A plant that welds truck axle housings needs a robotic welding arm cell: a six-axis arm on a pedestal with its wire feed and torch, and a positioner that holds the housing. The plant runs and repairs the cells itself, so wearing units must come off with hand tools and be sold as spares. Welders now close the cover seam by hand, turning each housing with a hoist.

The arm must reach round the cover without its hoses catching on work or fixture. Spatter and grinding dust are constant. Controller and welding source stand apart.

The maker is a machine builder with its own machining and welding shop. Dedicated tooling may cost €30,000 a part at most, and its boring heads stop at 150 mm.

| Need | Target or limit |
|---|---|
| Output | 500 cells a year |
| Level reach, first axis to wrist centre | 1440 mm |
| Payload | 6 kg, centred within 50 mm of the tool flange's centre |
| Three main axes | at least 180°/s |
| Repeatability | ±0.1 mm |
| Work | 85 kg, 1420 mm long; 297 mm spigot, 6 mm dowel at 154.3 mm radius |
| Work motion | tilts 45°, turns 360° |
| Work seat when loading | at most 1050 mm high |
| Floor under each unit's feet | 750 x 750 mm |
| Mass with work | at most 700 kg |
| Arm supply | 200 V three-phase, 1500 W mean |
| Welding | 250 A, 1.2 mm wire on 300 mm ISO 544 spools |
| Arm enclosure | IP54 |
| Arm's foot, to fit existing stands | four M16 on a 260 mm square |
| Tool flange, to fit existing torches | eight M4 on 56 mm, 62 mm pilot, 4 mm pin |
| Price without controller and source | €45,000 |

# The design

**What the seam asks of the arm**

The worst pose for the shoulder is the arm stretched level with 6 kg on the flange. I estimate 16 kg for the lower arm, 33 kg at the elbow with the wire feeder, 11 kg for the upper arm and 4 kg for the wrist. The shoulder then holds (16 × 0.3 + 33 × 0.6 + 11 × 0.95 + 4 × 1.33 + 6 × 1.5) × 9.81 = 484 N m.

The links follow from the reach. The shoulder stands 155 mm ahead of the first axis and the lower arm is 614 mm long. The upper arm runs 640 mm forward and 200 mm above the elbow, a diagonal of 671 mm. Together that is 1440 mm. The table's centre stands 1297 mm from the first axis when level, so the arm works short of full stretch.

**Keeping the hoses off the work**

A torch cable outside the arm is cheaper, but the wrist rolls ±150° and the flange turns ±210°. The cable would wrap round the wrist and sweep across the housing. I run it between the members of the upper arm and out through the flange. The price is a 50 mm flange bore, which needs 65 x 85 mm bearings and puts the last drive 44 mm to one side.

Motor and encoder wires rise through the first axis. They have 560 mm of free length there to take ±170° of twist, and 325 mm along the roll axis. Bundles run in closed sleeving and are held on both sides of each joint that they cross.

**Light links, heavy foot**

The moving housings are aluminium A356. The castings of elbow and upper arm weigh about 12 kg. In iron they would gain about 20 kg at 0.6 m or more, at least 118 N m. The shoulder has only 71 N m to spare. The base carries no such penalty, so it is cast iron.

At 500 a year, sand casting suits the price. A die for an 800 mm arm would break the tooling limit, and milling from solid wastes most of the block. The castings need draft, faced pads and cores that can be held. The lower arm's core stands on two window prints and a vent print, and the harness cover later shuts the windows.

The boring heads stop at 150 mm, so the 160, 165 and 180 mm seats are milled with 0.08 mm of play. Smaller seats are bored to fit.

The lower arm is held from one side. A fork would resist twist better, but needs a second bearing where the shoulder motor sits. Twelve M10 screws hold the arm to its reducer. At 40 kN each, their heads alone would press the aluminium at about 377 MPa. A 5 mm steel ring under them brings this to about 85 MPa on average.

**Six drives against their loads**

The first axis has a hollow cycloidal reducer behind a spur pair, 118:1 in all, which leaves the centre open for wires. Its motor gives 2.9 × 117.6 × 0.8 = 273 N m, and has no weight to lift, only the arm to accelerate. The shoulder gives 5.4 × 121 × 0.85 = 555 N m against 484. The elbow needs (11 × 0.35 + 4 × 0.72 + 6 × 0.88) × 9.81 = 118 N m and has 245.

The wrist's bend axis carries 6 × 9.81 × 0.21 = 12.4 N m of payload and about 2.7 N m of its own weight. Motor, belt and strain wave unit give 0.32 × 75 × 0.7 = 16.8 N m. Roll sees a similar load and has 23 N m. The flange needs 6 × 9.81 × 0.05 = 2.9 N m and has 10.

Plain spur pairs would show backlash at the torch. Roll and flange therefore each have a sprung scissor wheel beside the main wheel, set to 14 and 3.3 N m. Roll's worst load is about 15 N m, which can still open its pair, so stronger springs have to be worked out before release. The flange's gearhead keeps its own 15 arcmin of play, about 4 at the flange. The flange bearings are preloaded by a lock nut. The made pinions and main wheels are case-hardened 16MnCr5, turned and hobbed.

**A stand that does not sway**

With the arm upright and the shoulder at its 1460 N m peak, the arm's 44 kg m² pushes back with about 1.65 kN at 1010 mm height. Added to the torque itself, the floor sees about 3.1 kN m. A 300 mm square tube with 6 mm walls has a section modulus near 660 cm³, so this is only 4.7 MPa. The section serves stiffness and the bolt pattern above it. A separate floor plate stays anchored when the pedestal is lifted away.

**Turning an 85 kg housing**

A tilt drive that carries the cradle alone would be simpler to load. With about 209 kg moving, centred some 300 mm from the upright, it would bend the gearbox by about 615 N m. I put a plain pivot pin on the far side, which takes half the weight.

The tilt axis is 692 mm high and the level work seat 935 mm. With the table tilted 50°, a housing arm pointing forward stays about 265 mm off the floor. A dog lands on a rubber buffer at 51°, before tooling on the table can meet an upright at 54°. Backward, only the software limit and brake would hold an overrun, so a second dog lands on a second buffer at 6°, 1° past that limit. This buffer stands on a cross beam between the uprights, whose top is 160 mm below the tilt axis because the turning drive swings through 150 mm. It sits 74 mm behind the axis, where the tilt drive's 800 N m peak presses with up to 10.8 kN, so its supplier must confirm that load.

Welding current returns through brushes on the face plate's rim. The plate stands on a 3 mm phenolic disc, with a phenolic ring in its bore and bushes round its screws, so the current stays out of the bearings and the earth wire. Plates are laser-cut and the frames welded. Pivot seats are faced and bored in line afterwards, because welding would pull them off axis.

**Building it, and mending it**

Base, first reducer and turning head go together first, then shoulder drive, lower arm and elbow. Upper arm and wrist are built on the bench. The harness is drawn up through the first axis, small plugs first, before the covers close. The positioner is built separately.

Motors, reducers, bearings, belts and seals are bought. A main-axis motor unbolts without parting its joint, though the arm must be propped because the brake goes with it. A bolt-on lock for shoulder and elbow must come with each cell, sized for twice their 484 and 118 N m, as the masses are estimates. That makes 968 and 236 N m. The lock's shape, the pose in which it goes on and the points where the castings can take these loads have still to be worked out. Wrist motors sit on slotted plates that tension the belts. Each gear room has a grease inlet and outlet. Changing the first reducer means lifting the arm off, which I accept for the hollow centre. That takes a hoist as well as hand tools, and so do the shoulder and elbow reducers, which carry the arm beyond them: will the plant accept this?

**Check against the brief**

Reach is met at 1440 mm. Payload is met on estimated masses; the tightest margins are 13% at the shoulder and 10% at the bend axis. Short torque peaks exceed the large reducers' continuous ratings, so the suppliers' overload limits must be confirmed.

Main-axis speed is met at 200°/s or more: the fastest of these three motors turns at 230 / 6 × 126 = 4830 rpm, below its 5000. Repeatability, IP54 and the 1500 W mean are to be tested. Seals and O-rings serve the enclosure, and brakes hold parked axes without motor current.

The work's 297 mm spigot fits the drum's 297.1 mm bore, and the drum's 6 mm dowel stands at 154.3 mm radius. Tilt reaches 45°, but I estimate 389 N m there against 400 rated, so whether the drive can work steadily at that angle is to be tested. At the 50° end it is about 402 N m, so the table parks there on its brake. Turning is met with 400°. At both ends of the tilt a buffer stops the cradle 1° past the software limit.

The work seat is met at 935 mm. The feet are met at 480 x 480 and 644 x 640 mm. Mass is met at an estimated 629 kg. The motors take the 200 V supply. The foot has its four M16 holes on a 260 mm square, and the tool flange its eight M4 on 56 mm, 62 mm pilot and 4 mm pin, so all three are met. The wire drive and 300 mm spool holder suit the wire; heating at 250 A is to be tested.

Motors, belts and torch tip come off with hand tools, except the shoulder and elbow motors: there the need is missed, as nothing yet holds the arm once their brakes are off; the three main axes' reducers also need a hoist, which the plant has yet to accept; the pressed bearings need a bench and a press. Wrist and bend reducer are therefore sold as whole spares with their bearings fitted; whether both come out with hand tools is to be tried. Harness, welding lead and wire conduit still hang in loops outside the arm, so their clearance to the work is to be tested.

Output of 500 a year is to be proved in production; patterns and bought units suit it. The price is not costed, nor are the patterns: quotes must be set against €45,000 a cell and €30,000 of tooling a part before release. Sand castings, laser-cut frames and bought drives serve it.

The model below still lacks:
- the shoulder and elbow lock, without which it can't be released;
- stronger springs for the roll axis's scissor wheel, to hold more than its 15 N m load, also needed before release.

design.py (build123d, millimetres) builds the pieces and their assembly, and ends with product, the parts list, where each made piece names the folder of its shop programs. Its other words: bodies: what moves as one, the first standing still; joins: how the copies of a body hold; joints: a tree, each at 0 in the pose drawn; couples: gears, screws, belts and cables; cables: drawn only; order: each copy with the way it comes from, and how far; show: about six seconds of the product at work; stands: false if it is held, hung or bolted down; mounted: what a wall, door or bench holds; yearly: how many are made in a year; spec: the ratings, loads, sizes and flows of such a product; drives: what moves each axis; tools: tool points with their payload; harnesses: wires and cables with their ends, holds and runs, cut to length. Part 1 of 5:

FILE: design.py
"""Six-axis hollow-wrist arc welding robot, 1440 mm reach, on its pedestal, with feeder, spool, torch and work positioner."""
import math
from bisect import bisect
from collections import defaultdict, namedtuple
from functools import cache
from itertools import accumulate

from build123d import *


# ---------------------------------------------------------------- axes
# Each link has its own frame: x forward, y to the robot's left, z up, with all axes at home.
PEDESTAL_H = 560
SHOULDER_X, SHOULDER_Z = 155, 450
LOWER_ARM_L = 614
ELBOW_RISE = 200
UPPER_ARM_L = 640
FLANGE_X = 160
S_ANGLE, L_ANGLE, U_ANGLE, R_ANGLE, B_ANGLE, T_ANGLE = -70, 28, 18, 0, -54, 0
S_RANGE, L_RANGE, U_RANGE, R_RANGE, B_RANGE, T_RANGE = (-170, 170), (-90, 155), (-85, 150), (-150, 150), (-135, 90), (-210, 210)

FLOOR = Location()
BASE = Pos(0, 0, PEDESTAL_H)  # its connector box points to +y, the arm at home to -y
HEAD = BASE * Rot(0, 0, S_ANGLE - 90)
LOWER = HEAD * Pos(SHOULDER_X, 0, SHOULDER_Z) * Rot(0, L_ANGLE, 0)
ELBOW = LOWER * Pos(0, 0, LOWER_ARM_L) * Rot(0, -U_ANGLE, 0)
UPPER = ELBOW * Pos(0, 0, ELBOW_RISE) * Rot(R_ANGLE, 0, 0)
WRIST = UPPER * Pos(UPPER_ARM_L, 0, 0) * Rot(0, -B_ANGLE, 0)
TOOL = WRIST * Rot(T_ANGLE, 0, 0)

# ---------------------------------------------------------------- features
X, Y, Z = Vector(1, 0, 0), Vector(0, 1, 0), Vector(0, 0, 1)
CUT = Mode.SUBTRACT
PITCH = {3: 0.5, 4: 0.7, 5: 0.8, 6: 1, 8: 1.25, 10: 1.5, 12: 1.75, 16: 2}
CLEAR = {3: 3.4, 4: 4.5, 5: 5.5, 6: 6.6, 8: 9, 10: 11, 12: 13.5, 16: 18}
CAP_HEAD = {3: (5.5, 2.5), 4: (7, 3), 5: (8.5, 4), 6: (10, 5), 8: (13, 6), 10: (16, 8), 12: (18, 10), 16: (24, 14)}  # ISO 4762: head, key
LEAD_IN = 0.5
DRAFT = 2
PILOT_PLAY = 0.08  # on milled seats for bought pilots that are too wide for the boring head
DOWEL_PLAY = 0.03  # an oversize reamer, in the piece that slips onto the dowels
POINT = 0.3  # a 118 degree drill's point, in diameters

# Machined features. Each lies on a face: a plane whose z points out of the metal.
Flat = namedtuple("Flat", "face size stock r bore", defaults=(4, 12, 0))  # a round or rectangular patch faced down to the plane
Seat = namedtuple("Seat", "face d depth core fit lead", defaults=(0, True, True))  # a round pocket; core: what is open already; lead: a fit's edge is chamfered
Spigot = namedtuple("Spigot", "face d height field")  # a round boss left standing on a faced field
# kind: drill, ream, tap; spot: (d, height) cleared above; drilled: how deep a passage runs on behind its thread
Holes = namedtuple("Holes", "face at d depth kind spot pitch drilled", defaults=("drill", None, None, None))
Pocket = namedtuple("Pocket", "face size depth r")  # a rectangular pocket with corners of radius r
Turned = namedtuple("Turned", "outer inner edge", defaults=((), LEAD_IN))  # (diameter, z) from the low end up


def face(out, x=0, y=0, z=0):
    """The plane through (x, y, z) that looks along out."""
    return Plane((x, y, z), x_dir=Y if abs(out.X) > 0.99 else X, z_dir=out)


def on(plane, *points):
    """Points of a link as seen in one of its faces."""
    return [tuple(plane.to_local_coords(Vector(p)))[:2] for p in points]


def polar(r, angle):
    return r * math.cos(math.radians(angle)), r * math.sin(math.radians(angle))


def ring(pcd, count, start=0):
    return [polar(pcd / 2, start + 360 * k / count) for k in range(count)]


def grid(w, h):
    return [(-w / 2, -h / 2), (w / 2, -h / 2), (w / 2, h / 2), (-w / 2, h / 2)]


def steps(z, *lands):
    """A stepped profile from z upward: each land is (diameter, z at which it ends)."""
    starts = [z, *(end for _, end in lands)]
    return [p for (d, end), start in zip(lands, starts) for p in ((d, start), (d, end))]


def contour(t):
    """The closed half section (radius, z) of a turned piece, with its square outer edges chamfered."""
    inner = t.inner or [(0, t.outer[0][1]), (0, t.outer[-1][1])]
    loop, out = [Vector(d / 2, z) for d, z in (*t.outer, *inner[::-1])], []
    for a, b, c in zip([loop[-1], *loop], loop, [*loop[1:], loop[0]]):
        u, v = (b - a).normalized(), (c - b).normalized()
        edge = min(t.edge, 0.4 * (b - a).length, 0.4 * (c - b).length)
        out += [b - u * edge, b + v * edge] if b.X > 0 and edge >= 0.2 and u.cross(v).Z > 0.95 else [b]
    return [(round(p.X, 4), round(p.Y, 4)) for p in out]


def outline(plane, points):
    """A sketch through points (u, v) or (u, v, corner radius)."""
    corners = [p[:2] for p in points]
    area = sum(a[0] * b[1] - a[1] * b[0] for a, b in zip(corners, corners[1:] + corners[:1]))
    with BuildSketch(plane) as sketch:
        Polygon(*corners[::1 if area > 0 else -1], align=None)
        for p in points:
            if len(p) > 2:
                fillet(sketch.vertices().sort_by_distance((p[0], p[1], 0))[0], p[2])
    return sketch.sketch


def spin(points, plane=Plane.XY, mode=Mode.ADD):
    """Revolves (radius, height[, corner radius]) about the plane's normal."""
    side = Plane(plane.origin, x_dir=plane.x_dir, z_dir=-plane.y_dir)
    revolve(outline(side, points), Axis(plane.origin, plane.z_dir), mode=mode)


def rod(plane, d, z0, z1, at=((0, 0),), mode=Mode.ADD):
    with BuildSketch(plane.offset(z0)) as sketch:
        with Locations(*at):
            Circle(d / 2)
    extrude(sketch.sketch, z1 - z0, mode=mode)


def pad(plane, w, h, z0, z1, r=0, at=((0, 0),), mode=Mode.ADD):
    with BuildSketch(plane.offset(z0)) as sketch:
        with Locations(*at):
            RectangleRounded(w, h, r) if r else Rectangle(w, h)
    extrude(sketch.sketch, z1 - z0, mode=mode)


def prism(plane, points, z0, z1, mode=Mode.ADD):
    extrude(outline(plane.offset(z0), points), z1 - z0, dir=plane.z_dir, mode=mode)


def block(xs, ys, zs, r=0, mode=Mode.ADD):
    """A box between limits, with all edges rounded to r."""
    with BuildPart(mode=Mode.PRIVATE) as part:
        with Locations((xs[0], ys[0], zs[0])):
            Box(xs[1] - xs[0], ys[1] - ys[0], zs[1] - zs[0], align=Align.MIN)
        if r:
            fillet(part.edges(), r)
    add(part.part, mode=mode)


def slab(sketch, way, height, low=0, high=0, mode=Mode.ADD):
    """A sketch extruded along way, with its two rims rounded to low and high."""
    with BuildPart(mode=Mode.PRIVATE) as part:
        extrude(sketch, height, dir=way)
        for end, r in ((0, low), (-1, high)):
            if r:
                fillet(part.faces().sort_by(Axis((0, 0, 0), way))[end].edges(), r)
    add(part.part, mode=mode)


def drafted(root, tip, edge=0, mode=Mode.ADD):
    """A cast feature from the sketch root to the smaller sketch tip, whose rim is rounded to edge."""
    with BuildPart(mode=Mode.PRIVATE) as part:
        loft([root, tip], ruled=True)
        if edge:
            fillet(part.faces().sort_by_distance(tip.face().center())[0].edges(), edge)
    add(part.part, mode=mode)


def boss(plane, w, h, r, height, edge=0, at=(0, 0), mode=Mode.ADD):
    """A cast pad, w by h on the plane, that widens by the draft toward its root, height below."""
    with BuildPart(mode=Mode.PRIVATE) as part:
        with BuildSketch(plane) as sketch:
            with Locations(at):
                RectangleRounded(w, h, r)
        extrude(sketch.sketch, -height)
        draft(part.faces().filter_by(lambda f: abs(f.normal_at().dot(plane.z_dir)) < 0.5), plane, DRAFT)
        if edge:
            fillet(part.faces().sort_by(Axis(plane.origin, plane.z_dir))[-1].edges(), edge)
    add(part.part, mode=mode)


def blend(part, r):
    """Fillets the seam where the last feature meets the rest."""
    fillet(part.edges(Select.NEW), r)


def tap_drill(h):
    """Diameter and depth to which a hole is drilled."""
    pitch = h.pitch or PITCH.get(h.d)
    return (round((h.d - pitch) * 20) / 20, h.drilled or h.depth + 2 * pitch) if h.kind == "tap" else (round(h.d - 0.2, 1), h.depth + 1) if h.kind == "ream" else (h.d, h.depth)


def machine(*features):
    """Cuts machined features into the part that is being built."""
    for f in features:
        if isinstance(f, Flat) and isinstance(f.size, tuple):
            pad(f.face, *f.size, 0, f.stock, f.r, mode=CUT)
        elif isinstance(f, Flat):
            rod(f.face, f.size, 0, f.stock, mode=CUT)
        elif isinstance(f, Seat):
            r = f.d / 2
            spin([(0, -f.depth), (r, -f.depth), *([(r, -LEAD_IN), (r + LEAD_IN, 0)] if f.fit and f.lead else [(r, 0)]), (0, 0)], f.face, CUT)
        elif isinstance(f, Pocket):
            pad(f.face, *f.size, -f.depth, 0, f.r, mode=CUT)
        elif isinstance(f, Spigot):
            r = f.d / 2
            spin([(r, 0), (f.field / 2, 0), (f.field / 2, f.height), (r - LEAD_IN, f.height), (r, f.height - LEAD_IN)], f.face, CUT)
        else:
            d, depth = tap_drill(f)
            points = [(0, -depth - POINT * d), (d / 2, -depth), *([(d / 2, -f.depth), (f.d / 2, -f.depth)] if d < f.d else []), (f.d / 2, 0)]
            points += [(f.spot[0] / 2, 0), (f.spot[0] / 2, f.spot[1]), (0, f.spot[1])] if f.spot else [(0, 0)]
            with BuildPart(mode=Mode.PRIVATE) as hole:
                spin(points)
            add([f.face.location * Pos(*p) * hole.part for p in f.at], mode=CUT)


Gear = namedtuple("Gear", "module teeth z0 z1")
BACKLASH = 0.06  # of the module, on each wheel


def tooth_outline(module, teeth, backlash=BACKLASH):
    """The outline of a 20 degree involute wheel, a tooth on +x."""
    pitch_r = module * teeth / 2
    base, tip, root = pitch_r * math.cos(math.radians(20)), pitch_r + module, pitch_r - 1.25 * module
    involute = lambda r: math.degrees(math.tan(a := math.acos(min(base / r, 1))) - a)
    half = lambda r: 90 / teeth - math.degrees(backlash / teeth) + involute(pitch_r) - involute(r)
    foot, edges = max(base, root), []
    for k in range(teeth):
        at = lambda r, side, k=k: Vector(*polar(r, 360 * k / teeth + side * half(r)))
        for side in (-1, 1):
            edges.append(Edge.make_three_point_arc(at(foot, side), at((foot + tip) / 2, side), at(tip, side)))
            if foot > root:
                edges.append(Edge.make_line(at(root, side), at(foot, side)))
        edges += [Edge.make_line(at(tip, -1), at(tip, 1)), Edge.make_line(at(root, 1), at(root, -1, k + 1))]
    return Wire.combine(edges)[0]


def cut_teeth(g):
    gaps = Face(Wire.make_circle(g.module * (g.teeth / 2 + 3)), [tooth_outline(g.module, g.teeth)])
    extrude(Pos(0, 0, g.z0) * gaps, g.z1 - g.z0, dir=Z, mode=CUT)


def tip_d(g):
    """A gear blank is turned a little under the tip circle."""
    return g.module * (g.teeth + 2) - 0.1


def centres(a, b):
    return a.module * (a.teeth + b.teeth) / 2


# A scissor wheel lies loose beside its wheel. Springs in its pockets push off the wheel's pins, so that the two grip both flanks of the pinion.
# The springs are free when it is slid on, and are wound up by one tooth as the pinion goes in.
Spring = namedtuple("Spring", "wire d coils free fitted")
Scissor = namedtuple("Scissor", "gear hub pcd count start pin spring pocket_w pocket_r")
SNAP_RING_T, SNAP_GROOVE_W = 1.5, 1.6  # snap ring SW and its standard groove, which leaves the scissor wheel its end play


def play(g):
    """What the backlash of a pair comes to on its wheel g, in degrees."""
    return math.degrees(4 * BACKLASH / g.teeth)


def pin_faces(s, turn=0):
    """A plane on each pin, between the two wheels; its y runs along the spring."""
    angles = [s.start + turn + 360 * k / s.count for k in range(s.count)]
    return [Plane((*polar(s.pcd / 2, a), s.gear.z1), x_dir=(*polar(1, a), 0), z_dir=Z) for a in angles]


def spring_pockets(s):
    length, ahead = s.pin + s.spring.free + 0.2, s.spring.fitted - s.spring.free / 2
    return [Pocket(p.shift_origin(p.origin + p.y_dir * ahead), (s.pocket_w, length), s.spring.d + 0.2, s.pocket_r) for p in pin_faces(s, -play(s.gear))]


def scissor_pins(s, depth):
    return Holes(face(-Z, z=s.gear.z1), ring(s.pcd, s.count, -s.start), s.pin, depth, "ream")


def scissor_blank(s):
    return Turned(steps(s.gear.z0, (tip_d(s.gear), s.gear.z1)), steps(s.gear.z0, (s.hub + 0.03, s.gear.z1)), 0.2)


def ring_groove(s):
    """For the snap ring SW that keeps a scissor wheel on its hub: diameter, from, to."""
    return s.hub - 1.2, s.gear.z0 - SNAP_GROOVE_W, s.gear.z0


# ---------------------------------------------------------------- lofted bodies
def section(x, y0, y1, z0, z1, n, mid, slope, side):
    """The outline across X at x: y0 to y1 wide at height mid, z0 to z1 high. n: 2 an ellipse, 3 full, 6 nearly square; (above, below) if they differ. Both halves lean in from mid by slope, the draft."""
    y, half, edges = (y0 + y1) / 2, (y1 - y0) / 2, []
    for high, power in zip((z1 - mid, z0 - mid), n if isinstance(n, tuple) else (n, n)):
        if abs(high) < 1e-6:
            edges.append(Edge.make_line((x, y1, mid), (x, y0, mid)))
            continue
        lean = min(slope * abs(high), 0.6 * half)
        turns = [k * math.pi / 400 for k in range(401)]
        rise = [abs(math.sin(t)) ** (2 / power) if 0 < k < 400 else 0 for k, t in enumerate(turns)]
        fine = [Vector(x, y + (half - lean * r) * math.copysign(abs(math.cos(t)) ** (2 / power), math.cos(t)), mid + high * r) for t, r in zip(turns, rise)]
        run = [0, *accumulate((b - a).length for a, b in zip(fine, fine[1:]))]
        spots = [(bisect(run, s := run[-1] * k / 12) - 1, s) for k in range(1, 12)]
        points = [fine[0], *(fine[i] + (fine[i + 1] - fine[i]) * ((s - run[i]) / (run[i + 1] - run[i])) for i, s in spots), fine[-1]]
        ways = [Vector(0, -lean, way * high).normalized() * (run[-1] / 12) for way in (1, -1)]
        edges.append(Edge.make_spline(points, ways, parameters=list(range(13)), scale=False))
    return Wire([edges[side < 0], Edge.make_line((x, y0, mid), (x, y1, mid))] if side else edges)


def rounded(s, depth, how):
    """Rows that close the end s over depth: a "dome", a barrel about "y" or "z" (which narrows at its tip, for draft), or "flat" with an edge of that radius."""
    x, y0, y1, z0, z1, n, mid = s
    y, out = (y0 + y1) / 2, []
    for f in (0.12, 0.2, 0.3, 0.4, 0.5, 0.6, 0.7, 0.8, 0.87, 0.93, 0.97, 0.99, 1):
        fy, fz = {"dome": (f, f), "y": (1, f), "z": (f, 1 - (1 - f) ** 4 * 1.3), "flat": (1, 1)}[how]
        edge = abs(depth) * (1 - f) * (how == "flat")
        out.append((x + depth * (1 - math.sqrt(1 - f * f)), y + (y0 - y) * fy + edge, y + (y1 - y) * fy - edge, mid + (z0 - mid) * fz + edge, mid + (z1 - mid) * fz - edge, n, mid))
    return out


def even(rows):
    """Rows at even steps, on curves that pass through the given ones and never overshoot them: a loft through uneven sections bulges."""
    flat = [(*r[:5], *(r[5] if isinstance(r[5], tuple) else (r[5], r[5])), r[6]) for r in rows]
    steps = [math.hypot(b[0] - a[0], max(abs(v - u) for u, v in zip(a[1:5], b[1:5]))) for a, b in zip(flat, flat[1:])]
    rates = [[(v - u) / h for u, v in zip(a, b)] for a, b, h in zip(flat, flat[1:], steps)]
    slopes = [rates[0], *([2 * p * q / (p + q) if p * q > 0 else 0 for p, q in zip(a, b)] for a, b in zip(rates, rates[1:])), rates[-1]]
    out, count = [], min(max(round(sum(steps) / 15), 20), 40)
    for i in range(count):
        s, k = i * sum(steps) / (count - 1), 0
        while k < len(steps) - 1 and s > steps[k]:
            s, k = s - steps[k], k + 1
        t, h = s / steps[k], steps[k]
        r = [(1 + 2 * t) * (1 - t) ** 2 * a + t * (1 - t) ** 2 * h * p + t * t * (3 - 2 * t) * b + t * t * (t - 1) * h * q for a, b, p, q in zip(flat[k], flat[k + 1], slopes[k], slopes[k + 1])]
        out.append((*r[:5], (r[5], r[6]), r[7]))
    return out


def laid(rows, wall, start, end, past):
    rows = [(*r[:5], r[5] if len(r) > 5 else 2.5, r[6] if len(r) > 6 else (r[3] + r[4]) / 2) for r in rows]
    if wall:
        slope = lambda k, i: (rows[min(k + 1, len(rows) - 1)][i] - rows[max(k - 1, 0)][i]) / (rows[min(k + 1, len(rows) - 1)][0] - rows[max(k - 1, 0)][0])
        rows = [(r[0], *(r[i] + wall * math.hypot(1, slope(k, i)) * (1 if i % 2 else -1) for i in range(1, 5)), *r[5:]) for k, r in enumerate(rows)]
    for way, how in ((1, start), (-1, end)):
        first, rest = (rows[0], rows[1:]) if way > 0 else (rows[-1], rows[-2::-1])
        first = (first[0] + way * (wall if how else -past * bool(wall)), *first[1:])
        rows = ((rounded(first, way * max(how[0] - wall, 1), how[1]) if how else [first]) + rest)[::way]
    return even(rows)


def body(rows, wall=0.0, start=None, end=None, side=0, past=1.0, draft=1.5, at=Plane.XY):
    """A smooth solid along X through rows (x, y0, y1, z0, z1, n, mid); n and mid may be left off; mid = z0 (a flat bottom) is for solid bodies with square or dome ends only.
    start, end: (depth, "dome", "y", "z" or "flat") closes that end inside the first or last x, round or with an edge radius, and the next row lies further in than depth; None cuts it square and leaves it open.
    With wall: the room inside, which runs past an open end. side: 1 or -1 gives only what lies above or below mid; a room then reaches 1 past it, so that a half shell is the one less the other. at: where X, Y and Z lie."""
    rows = [(*r[:6], r[6] - side * bool(wall)) for r in laid(rows, wall, start, end, past)]
    near = [(rows[max(k - 1, 0)], rows[min(k + 1, len(rows) - 1)]) for k in range(len(rows))]
    steep = [min(math.hypot(1, max(abs(b[1] - a[1]), abs(b[2] - a[2])) / (b[0] - a[0])), 4) for a, b in near]
    return Solid.make_loft([at * section(*r, math.tan(math.radians(draft)) * s, side) for r, s in zip(rows, steep)])


UPRIGHT = Plane((0, 0, 0), x_dir=Z, z_dir=Y)  # rows (z, x0, x1, y0, y1, n, mid)
SIDE = Plane.XZ  # sketches in (x, z); it looks along -y

# ---------------------------------------------------------------- bought drives
Motor = namedtuple("Motor", "square pilot pilot_h pcd screw flange stator brake cap_d cap shaft shoulder reach")
MOTOR_130 = Motor(130, 110, 5, 145, 8, 12, 110, 45, 84, 50, 19, 8, 40)
MOTOR_100 = Motor(100, 95, 4, 115, 8, 10, 85, 40, 76, 38, 14, 14, 45)
MOTOR_60 = Motor(60, 50, 3, 70, 5, 6, 55, 30, 54, 25, 11, 3, 25)
MOTOR_40 = Motor(40, 30, 2.5, 46, 4, 5, 48, 30, 38, 22, 8, 2.5, 25)
# Cycloidal reducers: z = 0 under the case's flange, the carrier's face at z = out.
# Size, length and case flange are those of the standard units, 70 and 62 long; the carriers are ordered with the ring of screws given here.
Cyclo = namedtuple("Cyclo", "flange_d flange pcd screw body_d body pilot_d pilot out_d out out_pcd out_screw bore case_ring out_ring")
L_CYCLO = Cyclo(183, 18, 168, 8, 151, 34, 140, 30, 132, 40, 98, 10, 34, 145, 70)
U_CYCLO = Cyclo(133, 15, 123, 5, 112, 27, 94, 30, 94, 32, 64, 8, 28, 100, 44)
CASE_SCREWS, CARRIER_SCREWS = 16, 12  # each ring lies outside its O-ring
GREASE = dict(d=10, kind="tap", pitch=1)  # M10x1; each gear room has an inlet and an outlet
# S, L and U end on rubber buffers, 1 to 2 degrees past their ranges. Each buffer's pin is sunk in the casting, so that its screw takes no shear.
STOP_D, STOP_SUNK, STOP_H, BUFFER_D = 24, 16, 34, 40


def stop_seats(plane, *points):
    tops = [plane.shift_origin(plane.from_local_coords(p)) for p in points]
    return [*(Flat(top, BUFFER_D + 2, 3.8) for top in tops), *(Seat(top, STOP_D, STOP_SUNK) for top in tops), Holes(plane.offset(-STOP_SUNK), points, 10, 16, "tap")]


def motor_screws(m):
    return ring(m.pcd, 2 if m.square == 40 else 4, 45)


# ---------------------------------------------------------------- base
FOOT_W, FOOT_T, BOLT_SQUARE = 300, 19, 260
DRUM_R, DRUM_WALL, RIM_R, RIM_Z = 146, 8, 165, 180
BOX_W, BOX_Y, BOX_Z = 222, 285, 135
DECK_Z, DECK_UNDER = 128, 112
S_OUT_D, S_OUT_PCD, S_CASE_PCD, S_PILOT_D, S_CASE_Z, S_FLANGE_T = 160, 120, 204, 180, 172, 20
S_CASE_RING, S_OUT_RING = 185, 90
S_STOP_R = 190
PANEL = face(Y, 0, BOX_Y, 68)
PANEL_SCREWS = [*grid(200, 114), (0, -57), (0, 57)]
BASE_BOLTS = Holes(face(Z, z=FOOT_T), grid(BOLT_SQUARE, BOLT_SQUARE), 18, FOOT_T + 1, spot=(32, 4))
BASE_DOWELS = Holes(face(-Z), [(-95, 130), (95, 130)], 12, 12, "ream")
DECK_BOLTS = Holes(face(-Z, z=DECK_UNDER), ring(S_OUT_PCD, CARRIER_SCREWS, 15), 11, 23, spot=(18, 4))
DECK_DRAINS = Holes(face(Z, z=DECK_Z - 2), ring(230, 4, 45), 9, 11)
STAY_SCREWS, STAY_REACH = [(-10, 0), (10, 0)], 22  # a cable stay's screws, and how far they lie behind its leg
BOX_BACK = 150
BASE_STAY = Holes(Plane((10, BOX_BACK, 110), x_dir=-X, z_dir=Y), STAY_SCREWS, 5, 11, "tap")
BASE_EARTH = Holes(face(Z, 0, 262, BOX_Z + 4), [(-14, 0), (14, 0)], 5, 14, "tap", (18, 4))
S_DRAIN_R, S_DRAIN_ANGLE, S_DRAIN_Z = 41, 30, 120  # spent grease leaves through the reducer's carrier and a rib of the deck
S_OUTLET = Holes(Plane((*polar(DRUM_R + 2, S_DRAIN_ANGLE), S_DRAIN_Z), x_dir=Z, z_dir=(*polar(1, S_DRAIN_ANGLE), 0)), [(0, 0)],
                 depth=10, drilled=DRUM_R - 1 - S_DRAIN_R, **GREASE)
S_DRAIN = Holes(face(Z, z=DECK_Z), [polar(S_DRAIN_R, S_DRAIN_ANGLE)], 5, DECK_Z - S_DRAIN_Z)
S_STOP = face(Z, z=RIM_Z), (0, S_STOP_R)
PANEL_TAPS = Holes(PANEL, PANEL_SCREWS, 5, 11, "tap")
BASE_CUTS = [
    Flat(face(-Z, y=68), (350, 480), 4, 26), BASE_DOWELS, DECK_BOLTS,
    Flat(face(Z, z=RIM_Z), 436, bore=250), Flat(face(Z, z=DECK_Z + 3), 184, bore=44), Seat(face(Z, z=DECK_Z + 3), S_OUT_D + PILOT_PLAY, 3, 44),
    Seat(face(Z, z=DECK_Z), 74, 4, 44), BASE_BOLTS, *stop_seats(*S_STOP), BASE_EARTH,
    Flat(PANEL, (270, 180), 4, 26), PANEL_TAPS]


def cast_base():
    inside = DRUM_R - DRUM_WALL
    with BuildPart() as part:
        pad(Plane.XY, FOOT_W, FOOT_W, -3, FOOT_T + 2, 20)
        fillet(part.edges().group_by(Axis.Z)[-1], 3)
        spin([(0, 10), (DRUM_R + 2, 10), (DRUM_R + 2, 24), (DRUM_R, 30), (DRUM_R, 158, 6), (RIM_R, 165, 4), (RIM_R, RIM_Z + 3), (0, RIM_Z + 3)])
        pad(face(Y, z=BOX_Z / 2 - 1.5), BOX_W, BOX_Z + 3, 60, BOX_Y + 3, 10)  # connector box
        pad(Plane.XY, 50, 110, BOX_Z - 5, RIM_Z + 3, 24, [(0, S_STOP_R - 30)])  # stop boss
        blend(part, 4)
        boss(BASE_EARTH.face.offset(2), 52, 24, 10, 8)
        spin([(0, -4), (inside, -4), (inside, DECK_UNDER + 4, 8), (90, DECK_UNDER + 4), (80, DECK_UNDER - 2), (25, DECK_UNDER - 2, 6), (25, DECK_Z + 6),
              (88, DECK_Z + 6), (94, DECK_Z - 2), (inside, DECK_Z - 2, 8), (inside, RIM_Z + 4), (0, RIM_Z + 4)], mode=CUT)
        pad(face(Y, z=68), BOX_W - 14, 120, BOX_BACK, BOX_Y - 16, 8, mode=CUT)
        pad(PANEL, 184, 100, -20, 4, 8, mode=CUT)
        pad(face(Y, z=62), 130, 80, 100, 155, 20, mode=CUT)  # cable way into the drum
        rod(S_OUTLET.face, 19, -72, 0)
    return part.part


def make_base():
    with BuildPart() as part:
        add(cast_base())
        machine(DECK_DRAINS, *BASE_CUTS, BASE_STAY, S_DRAIN, S_OUTLET)
    return part.part


# ---------------------------------------------------------------- turning head
S_WHEEL, S_PINION = Gear(1.5, 94, 205, 219), Gear(1.5, 26, 204, 221)
S_MOTOR_X, HEAD_FLOOR = -centres(S_WHEEL, S_PINION), 250
CHEEK_R, CHEEK_Y, L_MOTOR_Y = 97, -40, 25
HORN = [(196, -150, 150, -147, 142, 2, 0), (235, -159, 164, -145, 141, 2.15, 0), (280, -162, 186, -141, 136, 2.3, 0), (330, -164, 208, -136, 134, 2.3, 0),
        (400, -166, 236, -128, 130, 2.3, 0), (456, -166, 247, -122, 124, 2.3, 0)]
HORN_WALL, BOWL_FLOOR, BOWL_LEFT, BOWL_RIGHT = 10, 200, 356, 312
S_SEAT, S_MOTOR_SEAT = face(-Z, z=S_CASE_Z), face(Z, S_MOTOR_X, 0, HEAD_FLOOR)
L_SEAT, L_MOTOR_SEAT = face(-Y, SHOULDER_X, CHEEK_Y, SHOULDER_Z), face(Y, SHOULDER_X, L_MOTOR_Y, SHOULDER_Z)
SPOOL_PAD = face(Y, -42, 143, 268)
L_STOPS = L_SEAT.offset(6), polar(116, -144), polar(116, -73)
S_CASE_TAPS = Holes(S_SEAT, ring(S_CASE_PCD, 8, 22.5), 8, 18, "tap")
S_MOTOR_TAPS = Holes(S_MOTOR_SEAT, motor_screws(MOTOR_100), 8, 14, "tap")
L_CASE_TAPS = Holes(L_SEAT, ring(L_CYCLO.pcd, CASE_SCREWS, 15), 8, 20, "tap")
L_MOTOR_TAPS = Holes(L_MOTOR_SEAT, motor_screws(MOTOR_130), 8, 16, "tap")
SPOOL_TAPS = Holes(SPOOL_PAD, grid(106, 52), 8, 17, "tap")
HEAD_STAY = Holes(face(Z, -10, 42, HEAD_FLOOR), STAY_SCREWS, 5, 11, "tap")
HEAD_CLIPS = Holes(face(Z, z=BOWL_RIGHT), [(58, -112), (-62, -112)], 5, 12, "tap", (50, 5))
S_GREASE = Holes(face(Z, 0, -62, HEAD_FLOOR), [(0, 0)], depth=24, **GREASE)
L_GREASE = Holes(face(X, SHOULDER_X + CHEEK_R - 2, -2, SHOULDER_Z), [(0, 0)], depth=12, spot=(18, 4), **GREASE)
HEAD_CUTS = [
    Flat(S_SEAT, 240, bore=160), Seat(S_SEAT, S_PILOT_D + PILOT_PLAY, 20, 170), Flat(face(-Z, z=229), 84, bore=40), Seat(face(-Z, z=229), 62, 8, 44),
    Seat(face(-Z, z=237), 50, 18, 44, False), S_CASE_TAPS,
    Flat(S_MOTOR_SEAT, (104, 104), 5, 14), Flat(face(Z, -16, 0, HEAD_FLOOR), (60, 150), 5), Seat(S_MOTOR_SEAT, MOTOR_100.pilot, 5, 46), S_MOTOR_TAPS, HEAD_STAY, HEAD_CLIPS, S_GREASE,
    Flat(L_SEAT, 194, 9.5, bore=128), Seat(L_SEAT, L_CYCLO.pilot_d, L_CYCLO.pilot + 2, 120), L_CASE_TAPS, *stop_seats(*L_STOPS),
    Flat(L_MOTOR_SEAT, 172, 12, bore=96), Seat(L_MOTOR_SEAT, MOTOR_130.pilot, 7, 100), L_MOTOR_TAPS, Flat(SPOOL_PAD, (250, 100), 6, 26), SPOOL_TAPS,
    L_GREASE, Holes(L_GREASE.face, [(0, 0)], 6, 45)]


def cast_head():
    shoulder = face(Y, SHOULDER_X, 0, SHOULDER_Z)
    with BuildPart() as room:
        add(body(HORN, HORN_WALL, at=UPRIGHT))
        block((-200, 300), (-200, 200), (150, BOWL_FLOOR), mode=CUT)
        block((48, 300), (CHEEK_Y + 10, -4), (150, 500), 12, CUT)  # the neck under the cheek
        block((-125, 50), (118, 200), (150, 312), 8, CUT)
        rod(Plane.XY, 40, 190, 400, [(x, y - 6) for x, y in HEAD_CLIPS.at], CUT)
    with BuildPart() as ledge:
        add(body(HORN, -5, at=UPRIGHT))
        pad(Plane((0, 0, 260), x_dir=Z, z_dir=(*polar(1, 40), 0)), 38, 108, 100, 200, 12, mode=Mode.INTERSECT)
    with BuildPart() as part:
        add(body(HORN, at=UPRIGHT))
        block((-118, 58), (85, 146), (224, 316), 5)  # spool pad
        blend(part, 6)
        add(ledge.part)
        add(room.part, mode=CUT)
        prism(SIDE, [(-200, 332), (-90, 332, 80), (-40, BOWL_LEFT, 80), (56, BOWL_LEFT - 8, 20), (66, 470), (-200, 470)], -200, 200, CUT)
        prism(Plane.YZ, [(-200, BOWL_RIGHT + 2), (CHEEK_Y + 2, BOWL_RIGHT + 2, 25), (CHEEK_Y + 2, 470), (-200, 470)], -200, 300, CUT)
        spin([(0, 28), (84, 28), (92, 36, 10), (106, 70, 80), (130, 112, 60), (136, 200), (0, 200)], shoulder, CUT)  # the scoop round the motor
        spin([(0, CHEEK_Y - 3), (CHEEK_R - 1.5, CHEEK_Y - 3), (CHEEK_R, 0), (CHEEK_R - 1, 35, 7), (85, 35), (83, L_MOTOR_Y + 2), (0, L_MOTOR_Y + 2)], shoulder)
        block((140, 180), (-34, -6), (530, 574), 4)  # home mark lug
        blend(part, 8)
        spin([(0, S_CASE_Z - 3), (114, S_CASE_Z - 3), (116, RIM_Z + 3), (RIM_R - 2, RIM_Z + 3), (RIM_R - 2, 200, 5), (146, 207), (134, 198), (97, 198), (90, HEAD_FLOOR + 3, 8), (0, HEAD_FLOOR + 3)])
        pad(S_MOTOR_SEAT, 108, 108, -56, 3, 16)
        slab(outline(Plane.XY.offset(RIM_Z + 4), [(138, -22), (196, -6, 5), (196, 6, 5), (138, 22)]), Z, 42, high=4)  # stop dog
        rod(L_STOPS[0], 50, -42, 3, L_STOPS[1:])
        spin([(0, 160), (87, 160), (87, 189), (77, 189), (76, 229, 4), (42, 229), (40, 226), (23, 226), (23, 260), (0, 260)], mode=CUT)  # gear room
        rod(S_MOTOR_SEAT, 50, -64, 5, mode=CUT)
        spin([(0, -50), (67.5, -50), (66.5, -11), (62, -11), (60, 8, 4), (52, 12), (52, 40), (0, 40)], shoulder, CUT)
    return part.part


def make_turning_head():
    with BuildPart() as part:
        add(cast_head())
        machine(*HEAD_CUTS)
    return part.part


# ---------------------------------------------------------------- lower arm
ARM_MID, ARM_WALL = -142, 7
ARM = [(20, -78, 80, -152, -86, 3.5, ARM_MID), (90, -70, 62, -164, -85, 3.5, ARM_MID), (160, -80, 38, -186, -104, 3.5, ARM_MID), (240, -93, 19, -202, -123, 3.5, ARM_MID),
       (340, -93, 19, -204, -126, 3.5, ARM_MID), (440, -80, 36, -190, -114, 3.5, ARM_MID), (520, -62, 50, -168, -102, 3.5, ARM_MID), (600, -58, 58, -150, -100, 3.5, ARM_MID)]
L_HUB_R, U_HUB_R = 92, 70
L_HUB = face(Y, 0, CHEEK_Y - L_CYCLO.out, 0)
ELBOW_CHEEK_Y = -65
U_HUB = face(Y, 0, ELBOW_CHEEK_Y - U_CYCLO.out, LOWER_ARM_L)
L_HUB_T, U_HUB_T = 24, 20
ARM_SIDE_Y = -210  # the machined side that carries the cables
ARM_LAND, LAND_SIZE = face(-Y, -35, ARM_SIDE_Y, 312), (66, 250)  # a thick frame round the two core windows
ARM_WINDOWS, WINDOW_SIZE, ARM_VENT = [(0, -70), (0, 66)], (34, 56), face(Y, -4, -90, 420)
LAND_TAPS = Holes(ARM_LAND, [*grid(50, 228), (-25, 0), (25, 0)], 5, 9, "tap")
CLAMP_RING_T, CLAMP_RING_W = 5, 22  # steel rings spread the hub screws' load on the casting
L_HUB_BOLTS = Holes(face(-Y, 0, L_HUB.origin.Y - L_HUB_T, 0), ring(L_CYCLO.out_pcd, CARRIER_SCREWS, 15), 11, L_HUB_T + 1)
U_HUB_BOLTS = Holes(face(-Y, 0, U_HUB.origin.Y - U_HUB_T, LOWER_ARM_L), ring(U_CYCLO.out_pcd, CARRIER_SCREWS, 15), 9, U_HUB_T + 1)
HUB_GREASE = [Holes(h.face, [(0, 0)], depth=h.depth + 2, **GREASE) for h in (L_HUB_BOLTS, U_HUB_BOLTS)]
ARM_PADS = [face(-Y, x, ARM_SIDE_Y, z) for x, z in ((-19, 150), (-19, 472))]
ARM_CLIPS = [Holes(p, at, 5, 12, "tap") for p, at in zip(ARM_PADS, ([(0, 0), (18, 0)], [(0, 0)]))]
ARM_BOSSES = [Holes(face(Y, *p), [(0, 0)], 8.5, 96) for p in ((-18, -98, 500), (-34, -119, 300), (8, -84, 100))]  # for the fixture, and then the shipping bracket
ARM_STOP_LUG = face(Y, -29, -60, 125)
ARM_GATE = (40, 14)  # what is left of the foundry's gate, under the hub
ARM_CUTS = [
    Flat(ARM_LAND, (72, 256)), *(Flat(p, (90, 28), r=10) for p in ARM_PADS), LAND_TAPS, *ARM_CLIPS,
    *(Flat(h.face, c.out_pcd + CLAMP_RING_W + 1, 6) for h, c in ((L_HUB_BOLTS, L_CYCLO), (U_HUB_BOLTS, U_CYCLO))), L_HUB_BOLTS, U_HUB_BOLTS, *HUB_GREASE,
    Flat(L_HUB.offset(3), 190), Seat(L_HUB.offset(3), L_CYCLO.out_d, 3), Flat(U_HUB.offset(3), 137), Seat(U_HUB.offset(3), U_CYCLO.out_d, 3),
    Flat(face(Y, 0, ARM_MID - 1, -L_HUB_R - 11.5), (80, 22), ARM_GATE[1] + 2, 10)]


@cache
def lower_arm_core():
    """The room inside, with a print through each window and one through the vent."""
    with BuildPart() as part:
        add(body(ARM, ARM_WALL, at=UPRIGHT))
        for hub, r in ((L_HUB, L_HUB_R), (U_HUB, U_HUB_R)):
            rod(hub, 2 * r - 8, -140, 20, mode=CUT)
        boss(face(-Y, ARM_VENT.origin.X, -133, ARM_VENT.origin.Z), 46, 58, 22, 30, 6, mode=CUT)  # a bead round the vent
        for p in ARM_WINDOWS:
            boss(ARM_LAND.offset(35), *WINDOW_SIZE, 16, 75, at=p)
        boss(ARM_VENT, 19, 28, 9, 55)
    return part.part


@cache
def lower_arm_outside():
    with BuildPart() as part:
        add(body(ARM, at=UPRIGHT))
        for hub, r, deep in ((L_HUB, L_HUB_R, 76), (U_HUB, U_HUB_R, 58)):
            spin([(0, 6), (r - 4, 6), (r, ARM_MID - hub.origin.Y), (r - 2, -deep, 12), (0, -deep)], hub)
        for hub, r, t in ((L_HUB, 64, L_HUB_T), (U_HUB, 47, U_HUB_T)):
            spin([(0, -t - 2), (r, -t - 2, 5), (r + 5, -100), (0, -100)], hub, CUT)  # bolt recess
        for p in ARM_PADS:
            boss(p.offset(3), 68, 24, 10, 50, at=(4, 0))
            blend(part, 6)
        boss(ARM_LAND.offset(3), *LAND_SIZE, 14, 50)
        blend(part, 5)
        boss(ARM_STOP_LUG, 44, 40, 9, 50, 5)
        blend(part, 8)
        boss(face(Y, 14, -84, 136), 42, 46, 12, 44, 10)
        blend(part, 2.5)
        for hole in ARM_BOSSES[:2]:
            spin([(0, -20), (13, -20), (11, 0, 3), (0, 0)], hole.face)
            blend(part, 6)
        boss(U_HUB.offset(19).rotated((0, 24, 0)), 76, 34, 6, 64, 3, at=(0, 89))  # stop lug
        boss(face(Y, 0, ARM_MID + ARM_GATE[1], -L_HUB_R), ARM_GATE[0], 24, 2, ARM_GATE[1])
        x, _, z = ARM_BOSSES[1].face.origin
        spin([(0, -6), (9, -6, 2), (10, 4), (0, 4)], face(-Y, x, ARM_SIDE_Y, z), CUT)  # for the head of the fixture's screw
    return part.part


def make_lower_arm():
    with BuildPart() as part:
        add(lower_arm_outside())
        add(lower_arm_core(), mode=CUT)
        machine(*ARM_BOSSES, *ARM_CUTS)
    return part.part


def make_clamp_ring(c):
    with BuildPart() as part:
        add(washer(c.out_pcd - CLAMP_RING_W, c.out_pcd + CLAMP_RING_W, CLAMP_RING_T))
        rod(Plane.XY, CLEAR[c.out_screw], 0, CLAMP_RING_T, ring(c.out_pcd, CARRIER_SCREWS, 15), CUT)
    return part.part


# The harness cover shuts the windows, and the harness runs through its tunnel; z = 0 on the land
TUNNEL_W, TUNNEL_WALL = 20, 5
HARNESS_COVER_CUTS = [Flat(face(-Z), (100, 290), 4, 26), Holes(face(-Z), LAND_TAPS.at, CLEAR[5], TUNNEL_WALL + 1)]


def cast_harness_cover():
    w, length = LAND_SIZE
    with BuildPart() as part:
        boss(Plane.XY.offset(TUNNEL_WALL), w, length, 14, TUNNEL_WALL + 2, 2)
        boss(Plane.XY.offset(TUNNEL_W + TUNNEL_WALL), TUNNEL_W + 2 * TUNNEL_WALL, length - 6, 7, TUNNEL_W + 1, 6)
        boss(Plane.XY.offset(TUNNEL_W), TUNNEL_W, length + 40, 9.5, TUNNEL_W + 3, 9, mode=CUT)
    return part.part


def make_harness_cover():
    with BuildPart() as part:
        add(cast_harness_cover())
        machine(*HARNESS_COVER_CUTS)
    return part.part


# ---------------------------------------------------------------- elbow housing and roll gear cover
R_WHEEL, R_PINION = Gear(1.5, 84, 100, 108), Gear(1.5, 32, 92, 109)
R_SCISSOR = Scissor(R_WHEEL._replace(z0=93, z1=R_WHEEL.z0), 75, 97, 5, 18, 5, Spring(1, 6, 5, 15.6, 12), 8, 1.25)  # 59 N a spring, 14 N m
R_DRIVE_ANGLE = -42
R_DRIVE = polar(centres(R_WHEEL, R_PINION), R_DRIVE_ANGLE)  # (y, z) from the roll axis
RING_R, BULGE_R, ELBOW_CHEEK_R, U_MOTOR_Y = 88, 52, 77, -25
COVER_BACK, RING_BACK, RING_FRONT = 52, 92, 150
ROLLER_D, ROLLER_BORE, ROLLER_W, ROLLER_OUTER_PCD, ROLLER_INNER_PCD = 165, 80, 22, 148, 97  # crossed roller ring RU124
WEB = [(-44, -10, 56, -60, 2, 4, -28), (0, -20, 96, -61, 10, 4, -24), (50, 10, 128, -64, 40, 4, -12), (90, 62, 143, -70, 68, 4, 0),
       (130, 93, 147, -76, 80, 4, 0), (176, 95, 147, -78, 80, 4, 0)]
WING_Y, SADDLE_Z = -142, 82
U_SEAT, U_MOTOR_SEAT = face(-Y, y=ELBOW_CHEEK_Y), face(Y, y=U_MOTOR_Y)
ROLL_AXIS = face(X, z=ELBOW_RISE)
PINION_AXIS = face(X, 0, R_DRIVE[0], ELBOW_RISE + R_DRIVE[1])
COVER_SCREWS = [*(polar(78, a) for a in (10, 60, 120, 170, 220, 270)), (R_DRIVE[0] + 43, R_DRIVE[1]), (R_DRIVE[0], R_DRIVE[1] - 43)]
COVER_DOWELS = [polar(78, 90), polar(78, 245)]


def behind(plane, x):
    """The face at x on an axis along x, looking back."""
    return face(-X, x, plane.origin.Y, plane.origin.Z)


def mirrored(points):
    """The same holes, seen from the other side."""
    return [(u, -v) for u, v in points]


U_CASE_TAPS = Holes(U_SEAT, ring(U_CYCLO.pcd, CASE_SCREWS), 5, 12, "tap")
U_MOTOR_TAPS = Holes(U_MOTOR_SEAT, motor_screws(MOTOR_100), 8, 14, "tap")
ROLLER_TAPS = Holes(ROLL_AXIS.offset(RING_FRONT - ROLLER_W), ring(ROLLER_OUTER_PCD, 10, R_DRIVE_ANGLE + 18), 5, 10, "tap")
COVER_TAPS = Holes(behind(ROLL_AXIS, RING_BACK), mirrored(COVER_SCREWS), 5, 12, "tap")
SADDLE_TAPS = Holes(face(Z, -10, -46, SADDLE_Z), [(-24, 0), (24, 0)], 8, 18, "tap")
WING_CLIPS = Holes(face(-Y, 112, WING_Y, 112), [(-9, 0), (9, 0)], 5, 12, "tap")
U_STOPS = U_SEAT, polar(96, 57.5), polar(96, 10)
U_GREASE = Holes(face(-X, 2 - ELBOW_CHEEK_R, -32), [(0, 0)], depth=10, spot=(18, 4), **GREASE)
ELBOW_CUTS = [
    Flat(U_SEAT, 158, bore=80), Seat(U_SEAT, U_CYCLO.pilot_d, U_CYCLO.pilot + 2, 84), U_CASE_TAPS, *stop_seats(*U_STOPS), Flat(WING_CLIPS.face, (110, 50), 4), WING_CLIPS,
    Flat(U_MOTOR_SEAT, 136, bore=80), Seat(U_MOTOR_SEAT, MOTOR_100.pilot, 5, 84), U_MOTOR_TAPS,
    Flat(ROLL_AXIS.offset(RING_FRONT), 200, bore=150), Seat(ROLL_AXIS.offset(RING_FRONT), ROLLER_D + PILOT_PLAY, ROLLER_W, 132), ROLLER_TAPS,
    Flat(behind(ROLL_AXIS, RING_BACK), 182, 30, bore=130), Flat(behind(PINION_AXIS, RING_BACK), 110, 30),
    Seat(behind(PINION_AXIS, RING_BACK), 56, 19, fit=False), Seat(behind(PINION_AXIS, RING_BACK + 19), 24, 8, fit=False),
    COVER_TAPS, Holes(COVER_TAPS.face, mirrored(COVER_DOWELS), 5, 7, "ream"), U_GREASE, Holes(U_GREASE.face, [(0, 0)], 5, 33),
    Flat(face(Z, -20, -46, SADDLE_Z), (96, 60), 5), SADDLE_TAPS]


def gear_case(x, inset=0):
    """The outline that the elbow housing and its gear cover share."""
    big, small, hollow, apart = RING_R - inset, BULGE_R - inset, 14, Vector(*R_DRIVE)
    spread = math.degrees(math.acos(((big + hollow) ** 2 + apart.length ** 2 - (small + hollow) ** 2) / (2 * (big + hollow) * apart.length)))
    hollows = [Vector(*polar(big + hollow, R_DRIVE_ANGLE + side * spread)) for side in (1, -1)]
    on_ring, on_bulge = [h.normalized() * big for h in hollows], [apart + (h - apart).normalized() * small for h in hollows]
    with BuildSketch(ROLL_AXIS.offset(x)) as sketch:
        with BuildLine():
            ThreePointArc(on_ring[0], polar(-big, R_DRIVE_ANGLE), on_ring[1])
            ThreePointArc(on_bulge[0], polar(apart.length + small, R_DRIVE_ANGLE), on_bulge[1])
            RadiusArc(on_ring[0], on_bulge[0], -hollow)
            RadiusArc(on_ring[1], on_bulge[1], hollow)
        make_face()
    return sketch.sketch


def cast_elbow():
    with BuildPart() as part:
        add(body(WEB, at=UPRIGHT))
        slab(gear_case(RING_BACK - 3, 1), X, 48, high=5)
        blend(part, 4)
        spin([(0, RING_BACK - 3), (RING_R, RING_BACK - 3), (RING_R + 1, RING_FRONT + 3), (0, RING_FRONT + 3)], ROLL_AXIS)
        spin([(0, ELBOW_CHEEK_Y - 3), (ELBOW_CHEEK_R - 2, ELBOW_CHEEK_Y - 3), (ELBOW_CHEEK_R, -6, 5), (0, -6)], face(Y))
        block((75, 149), (WING_Y + 3, -96), (78, 222), 16)  # cable wing
        block((96, 146), (-110, -40), (86, 214), 8)
        pad(WING_CLIPS.face, 62, 28, -12, 3, 8)
        block((96, 146), (-16, 16), (270, 298), 5)  # home mark lug
        blend(part, 4)
        pad(SADDLE_TAPS.face, 74, 34, -26, 3, 8)  # feeder saddle
        blend(part, 4)
        rod(U_SEAT, 46, -42, 3, U_STOPS[1:])
        slab(outline(SIDE.offset(60), [(96, -6), (148, 52, 14), (148, 96), (110, 96), (110, 40), (84, 10)]), Y, 14, 4, 4)  # gusset
        block((46, 102), (6, 66), (14, 86), 10)  # the step under the roll drive
        spin([(0, U_MOTOR_Y + 3), (69, U_MOTOR_Y + 3), (71, 10), (84, 120), (0, 120)], face(Y), CUT)  # the scoop round the motor
        rod(face(Y), 88, -80, 0, mode=CUT)
        spin([(0, 80), (68, 80), (68, 131), (79, 131), (79, 160), (0, 160)], ROLL_AXIS, CUT)
        prism(Plane.YZ, [(-132, 212, 10), (-132, 134, 6), (-124, 126, 6), (-124, 90, 8), (-104, 90, 8), (-104, 212, 10)], 60, 140, CUT)  # the wing is hollow
        spin([(0, -120), (17, -120), (13, 10, 8), (0, 10)], face(Y, 102, 0, 52), CUT)  # lightening pocket
    return part.part


def make_elbow_housing():
    with BuildPart() as part:
        add(cast_elbow())
        machine(*ELBOW_CUTS)
    return part.part


GEARHEAD_NOSE_D, GEARHEAD_T = 56, 15
COVER_BOLTS = Holes(behind(ROLL_AXIS, RING_BACK - 20), mirrored(COVER_SCREWS), 5.5, 21, spot=(10, 24))
R_MOTOR_TAPS = Holes(behind(PINION_AXIS, COVER_BACK), motor_screws(MOTOR_60), 5, 11, "tap")
COVER_STAY = Holes(face(-X, COVER_BACK, -6, ELBOW_RISE - 30 - STAY_REACH), STAY_SCREWS, 5, 11, "tap")
R_GREASE = Holes(behind(ROLL_AXIS, COVER_BACK), [(0, -58), (-42, 42)], depth=20, **GREASE)
GEAR_COVER_CUTS = [
    Flat(face(X, RING_BACK, 15, ELBOW_RISE - 12), (250, 240), 4, 26), Holes(ROLL_AXIS.offset(RING_BACK), COVER_DOWELS, 5 + DOWEL_PLAY, 7, "ream"),
    Flat(face(-X, COVER_BACK, 15, ELBOW_RISE - 12), (250, 240), 4, 26), Seat(behind(ROLL_AXIS, COVER_BACK), 90, 10, 76),
    Seat(R_MOTOR_TAPS.face, GEARHEAD_NOSE_D, 40.5, 46), COVER_BOLTS, R_MOTOR_TAPS, COVER_STAY, R_GREASE]


def cast_gear_cover():
    back, joint = COVER_BACK - 2, RING_BACK + 3
    with BuildPart() as room:
        spin([(0, COVER_BACK + 17), (68, COVER_BACK + 17, 6), (70, 100), (0, 100)], ROLL_AXIS)
        spin([(0, 60), (37, 60), (35.5, 101), (0, 101)], PINION_AXIS, CUT)
    with BuildPart() as part:
        drafted(gear_case(joint), gear_case(back, 1.2), 12)
        boss(face(-X, 62, 0, 283), 30, 24, 6, joint - 62, 5)  # home mark lug
        add(room.part, mode=CUT)
        for axis, r in ((ROLL_AXIS, 39), (PINION_AXIS, 23.5)):
            spin([(0, back), (r, back), (r + 1.5, joint), (0, joint)], axis, CUT)
    return part.part


def make_gear_cover():
    with BuildPart() as part:
        add(cast_gear_cover())
        machine(*GEAR_COVER_CUTS)
    return part.part

# ---------------------------------------------------------------- upper arm and belt cover
ROOT_R, ROLL_BORE = 84, 64
LEFT_IN, LEFT_OUT, COVER_OUT, RIGHT_IN, RIGHT_OUT = 67, 104, 129, -46, -64
NOSE_R, RIM_W, B_SEAT_Y, T_SEAT_Y = 50, 9, 84, 98
BELT_TOP = [(222, 0), (312, -2), (406, 8), (500, 27), (590, 45)]
BELT_BOTTOM = [(222, -84), (320, -85), (416, -79), (507, -69), (599, -55)]
TRUNK = [(168, -56, 66, -58, 36, 3), (215, -62, 99, -84, 36, 5), (270, -62, 101, -90, 35, 6), (340, -62, 101, -91, 31, 6), (410, -62, 100, -89, 22, 6), (500, -58, 96, -68, 14, 5)]
RIGHT_MEMBER = [(380, -63, -44, -82, 18, 5), (450, -63, -45, -76, 20, 5), (520, -63, RIGHT_IN, -58, 26, 5), (590, -63, RIGHT_IN, -38, 31, 5), (640, -63, RIGHT_IN, -32, 32, 5)]
BELT_PITCH, MOTOR_PULLEY_TEETH, PULLEY_TEETH, B_BELT_L, T_BELT_L = 3, 24, 36, 600, 768  # HTD 3M
WRIST_MOTOR_Z, PLATE_SLOTS = -46, 62


def belt_centres(length):
    wrap, step = BELT_PITCH * (PULLEY_TEETH + MOTOR_PULLEY_TEETH) / 2, BELT_PITCH * (PULLEY_TEETH - MOTOR_PULLEY_TEETH) / math.pi
    return (length - wrap + math.sqrt((length - wrap) ** 2 - 2 * step ** 2)) / 4


B_MOTOR_SEAT, T_MOTOR_SEAT = (face(Y, UPPER_ARM_L - math.sqrt(belt_centres(length) ** 2 - WRIST_MOTOR_Z ** 2), y, WRIST_MOTOR_Z)
                              for length, y in ((B_BELT_L, B_SEAT_Y), (T_BELT_L, T_SEAT_Y)))
B_SEAT, TRUNNION_SEAT, BELT_JOINT = face(Y, UPPER_ARM_L, B_SEAT_Y), face(-Y, UPPER_ARM_L, RIGHT_OUT), face(Y, 455, LEFT_OUT, -18)
FIXTURE_FEET = 21  # cast on for the first set-up, and milled off in the second
BULKHEAD_X, BULKHEAD_T, GROMMET_W, GROMMET_H = 267, 10, 20, 31  # a wall shuts the motor bay off from the roll bore; the hatch holds a grommet in its notch
HATCH, HATCH_SIZE = face(-Y, 335, RIGHT_OUT, -51), (204, 66)
GROMMET_NOTCH = Pocket(face(-Y, BULKHEAD_X, RIGHT_OUT, HATCH.origin.Z), (24, GROMMET_W), GROMMET_H, 6)
B_BODY_D, B_FLANGE_D, B_CASE_PCD, B_OUT_D, B_OUT_Y, TRUNNION_D = 62, 79, 71, 50, 62, 48
COVER_POINTS = [*((x, 0, z - 5) for x, z in BELT_TOP[1:]), *((x, 0, z + 5) for x, z in BELT_BOTTOM[1:]), (UPPER_ARM_L + NOSE_R - 4.5, 0, 0), (BELT_TOP[0][0] + 5, 0, -42)]
BELT_TAPS = Holes(BELT_JOINT, on(BELT_JOINT, *COVER_POINTS), 4, 10, "tap")
B_CASE_TAPS = Holes(B_SEAT, ring(B_CASE_PCD, 8, 22.5), 3, 8, "tap")
PLATE_TAPS = [Holes(seat, [(-PLATE_SLOTS / 2, 0), (PLATE_SLOTS / 2, 0)], 4, 10, "tap") for seat in (B_MOTOR_SEAT, T_MOTOR_SEAT)]
TRUNNION_TAPS = Holes(TRUNNION_SEAT, ring(59, 4, 45), 4, 10, "tap")
HATCH_TAPS = Holes(HATCH, [*grid(186, 54), (0, -27), (0, 27)], 4, 9, "tap")
ROOT_TAPS = Holes(face(-X, RING_FRONT), ring(ROLLER_INNER_PCD, 10), 5, 13, "tap")
UPPER_ARM_CUTS = [
    Flat(BELT_JOINT, (520, 190), 4, 26), Flat(B_SEAT, B_FLANGE_D + 2, 20, bore=50), Seat(B_SEAT, B_BODY_D, 18, 52), B_CASE_TAPS,
    Flat(T_MOTOR_SEAT, (84, 48), 4), Flat(B_MOTOR_SEAT, (82, 48), 4), *PLATE_TAPS, BELT_TAPS,
    Flat(HATCH, (228, 90), FIXTURE_FEET + 1), HATCH_TAPS, GROMMET_NOTCH, Flat(TRUNNION_SEAT, 90, FIXTURE_FEET + 1, bore=36), Seat(TRUNNION_SEAT, TRUNNION_D, 20, 40), TRUNNION_TAPS,
    Flat(face(-X, RING_FRONT - 4), 120, bore=56), Spigot(ROOT_TAPS.face, ROLLER_BORE - 0.02, 4, 124), ROOT_TAPS]


def belt_case(y, inset=0):
    """The outline of the belt cover, in the plane at y."""
    r, x0 = NOSE_R - inset, BELT_TOP[0][0] + inset
    top = [(x0, BELT_TOP[0][1] - inset), *((x, z - inset) for x, z in BELT_TOP[1:]), (UPPER_ARM_L, r)]
    bottom = [(x0, BELT_BOTTOM[0][1] + inset), *((x, z + inset) for x, z in BELT_BOTTOM[1:]), (UPPER_ARM_L + polar(r, -84)[0], polar(r, -84)[1])]
    with BuildSketch(SIDE.offset(-y)) as sketch:
        with BuildLine():
            Spline(*top, tangents=[(1, 0), (1, 0)])
            ThreePointArc(top[-1], (UPPER_ARM_L + r, 0), bottom[-1])
            Spline(*bottom, tangents=[(1, 0), polar(1, 6)])
            Line(bottom[0], top[0])
        make_face()
        fillet(sketch.vertices().group_by(Axis.X)[0], 22 - inset)
    return sketch.sketch


def cast_upper_arm():
    with BuildPart() as belt_room:
        slab(belt_case(B_SEAT_Y + 2, RIM_W), Y, 30)
        block((200, 345), (60, T_SEAT_Y + 2), (-100, 20), mode=CUT)
        prism(SIDE, [(440, -60, 8), (585, -40, 8), (585, 30, 8), (440, 0, 8)], -90, -74)
    with BuildPart() as part:
        add(body(TRUNK))
        spin([(0, RING_FRONT - 7), (56, RING_FRONT - 7), (57, RING_FRONT + 3), (ROOT_R, RING_FRONT + 3), (ROOT_R - 1, 176, 8), (66, 190, 20), (54, 226, 60), (34, 262), (0, 262)], face(X))
        blend(part, 8)
        block((155, 186), (-14, 14), (60, 93), 5)  # home mark lug
        add(body(RIGHT_MEMBER))
        spin([(0, -FIXTURE_FEET), (35.5, -FIXTURE_FEET), (37, 18.5, 4), (0, 18.5)], face(Y, UPPER_ARM_L, RIGHT_OUT))
        block((246, 600), (-43, 56), (-17, 120), 28, CUT)  # the torch cable's trough
        prism(Plane.XY, [(436, -43.5, 30), (600, -43.5), (600, LEFT_IN + 8), (436, LEFT_IN + 8, 40)], -120, 60, CUT)
        slab(belt_case(LEFT_IN, -2), Y, LEFT_OUT - LEFT_IN + 3, low=9)
        blend(part, 4)
        pad(HATCH, *HATCH_SIZE, -22, 3, 12)
        pad(HATCH, 30, HATCH_SIZE[1] - 2, 0, FIXTURE_FEET, 11, [(-86, 0), (86, 0)])
        add(belt_room.part, mode=CUT)
        spin([(0, 130), (ROLL_BORE / 2, 130), (ROLL_BORE / 2, 232), (26, 262), (12, 285), (0, 285)], face(X), CUT)
        block((232, 428), (-52, 68), (-81, -23), 9, CUT)  # motor bay
        block((190, 254), (-40, 58), (-60, -21), 9, CUT)
        rod(Plane((160, 0, -9), z_dir=(1, -0.2, -0.45)), 44, 0, 52, mode=CUT)  # a ramp for the wrist motors' wires
        block((204, 238), (42, 78), (-44, 14), 9, CUT)
        block((272, 400), (63, 79), (-40, 6), 7, CUT)
        pad(HATCH, 174, 42, -24, 25, 10, mode=CUT)
        for seat in (B_MOTOR_SEAT, T_MOTOR_SEAT):
            pad(seat, 50, 44, -40, 6, 4, mode=CUT)
        rod(B_SEAT, B_BODY_D - 6, -30, 6, mode=CUT)
        rod(TRUNNION_SEAT, TRUNNION_D - 6, -24, 25, mode=CUT)
        block((BULKHEAD_X - BULKHEAD_T / 2, BULKHEAD_X + BULKHEAD_T / 2), (-54, 70), (-83, -22))
        pad(GROMMET_NOTCH.face, BULKHEAD_T, 46, -12, 3)
    return part.part


def make_upper_arm():
    with BuildPart() as part:
        add(cast_upper_arm())
        machine(*UPPER_ARM_CUTS)
    return part.part


def make_bay_grommet():
    """z = 0 under the hatch. It is slit to go round the wires, and is a little oversize."""
    with BuildPart() as part:
        pad(Plane.XY, BULKHEAD_T, GROMMET_W + 0.4, -GROMMET_H - 0.2, 0.2)
        pad(Plane.XY, 2, GROMMET_W + 6, -GROMMET_H - 3, 0.2, at=[(side * (BULKHEAD_T / 2 + 1), 0) for side in (1, -1)])
        rod(face(X, z=GROMMET_W / 2 - GROMMET_H), WRIST_BUNDLE_D, -BULKHEAD_T, BULKHEAD_T, mode=CUT)
    return part.part


BELT_BOLTS = Holes(BELT_JOINT.offset(12), BELT_TAPS.at, 4.5, 13, spot=(13, 15))
BELT_COVER_CUTS = [Flat(face(-Y, *BELT_JOINT.origin), (520, 190), 4, 26), BELT_BOLTS]


def cast_belt_cover():
    with BuildPart() as part:
        drafted(belt_case(LEFT_OUT - 2), belt_case(COVER_OUT, 0.9), 8)
        drafted(belt_case(LEFT_OUT - 4, RIM_W + 4), belt_case(COVER_OUT - 4.5, RIM_W + 4.9), 4, CUT)
    return part.part


def make_belt_cover():
    with BuildPart() as part:
        add(cast_belt_cover())
        machine(*BELT_COVER_CUTS)
    return part.part


# ---------------------------------------------------------------- wrist housing
T_WHEEL, T_PINION = Gear(1, 70, 115.5, 124), Gear(1, 18, 111, 123)
T_SCISSOR = Scissor(T_WHEEL._replace(z0=111.5, z1=T_WHEEL.z0), 55, 60.4, 8, 0, 3, Spring(0.5, 3, 8, 8.7, 6), 3.6, 0.75)  # 14 N a spring, 3.3 N m
T_DRIVE_Y = centres(T_WHEEL, T_PINION)
BARREL_R, BARREL_BACK, BARREL_FRONT, BOX_IN, BOX_OUT, BOX_R = 48, 96, 150, 25, 64, 32
T_BEARING_X, T_GEARHEAD_D, T_GEARHEAD_X, T_CAP_X = 124, 32, (32, 92), -27
NEEDLE_BORE, NEEDLE_D, NEEDLE_W = 14, 22, 16  # NK 14/16 carries the pinion next to its teeth
T_DRIVE_AXIS = face(X, y=T_DRIVE_Y)
B_OUT_SCREWS = [polar(17.5, a) for a in (60, 90, 120, 240, 270, 300)]
WRIST_BOLTS = Holes(face(-Y, y=57), B_OUT_SCREWS, 4.5, 6)
RETAINER_TAPS = Holes(face(X, BARREL_FRONT), ring(95, 6, 30), 3, 7, "tap")
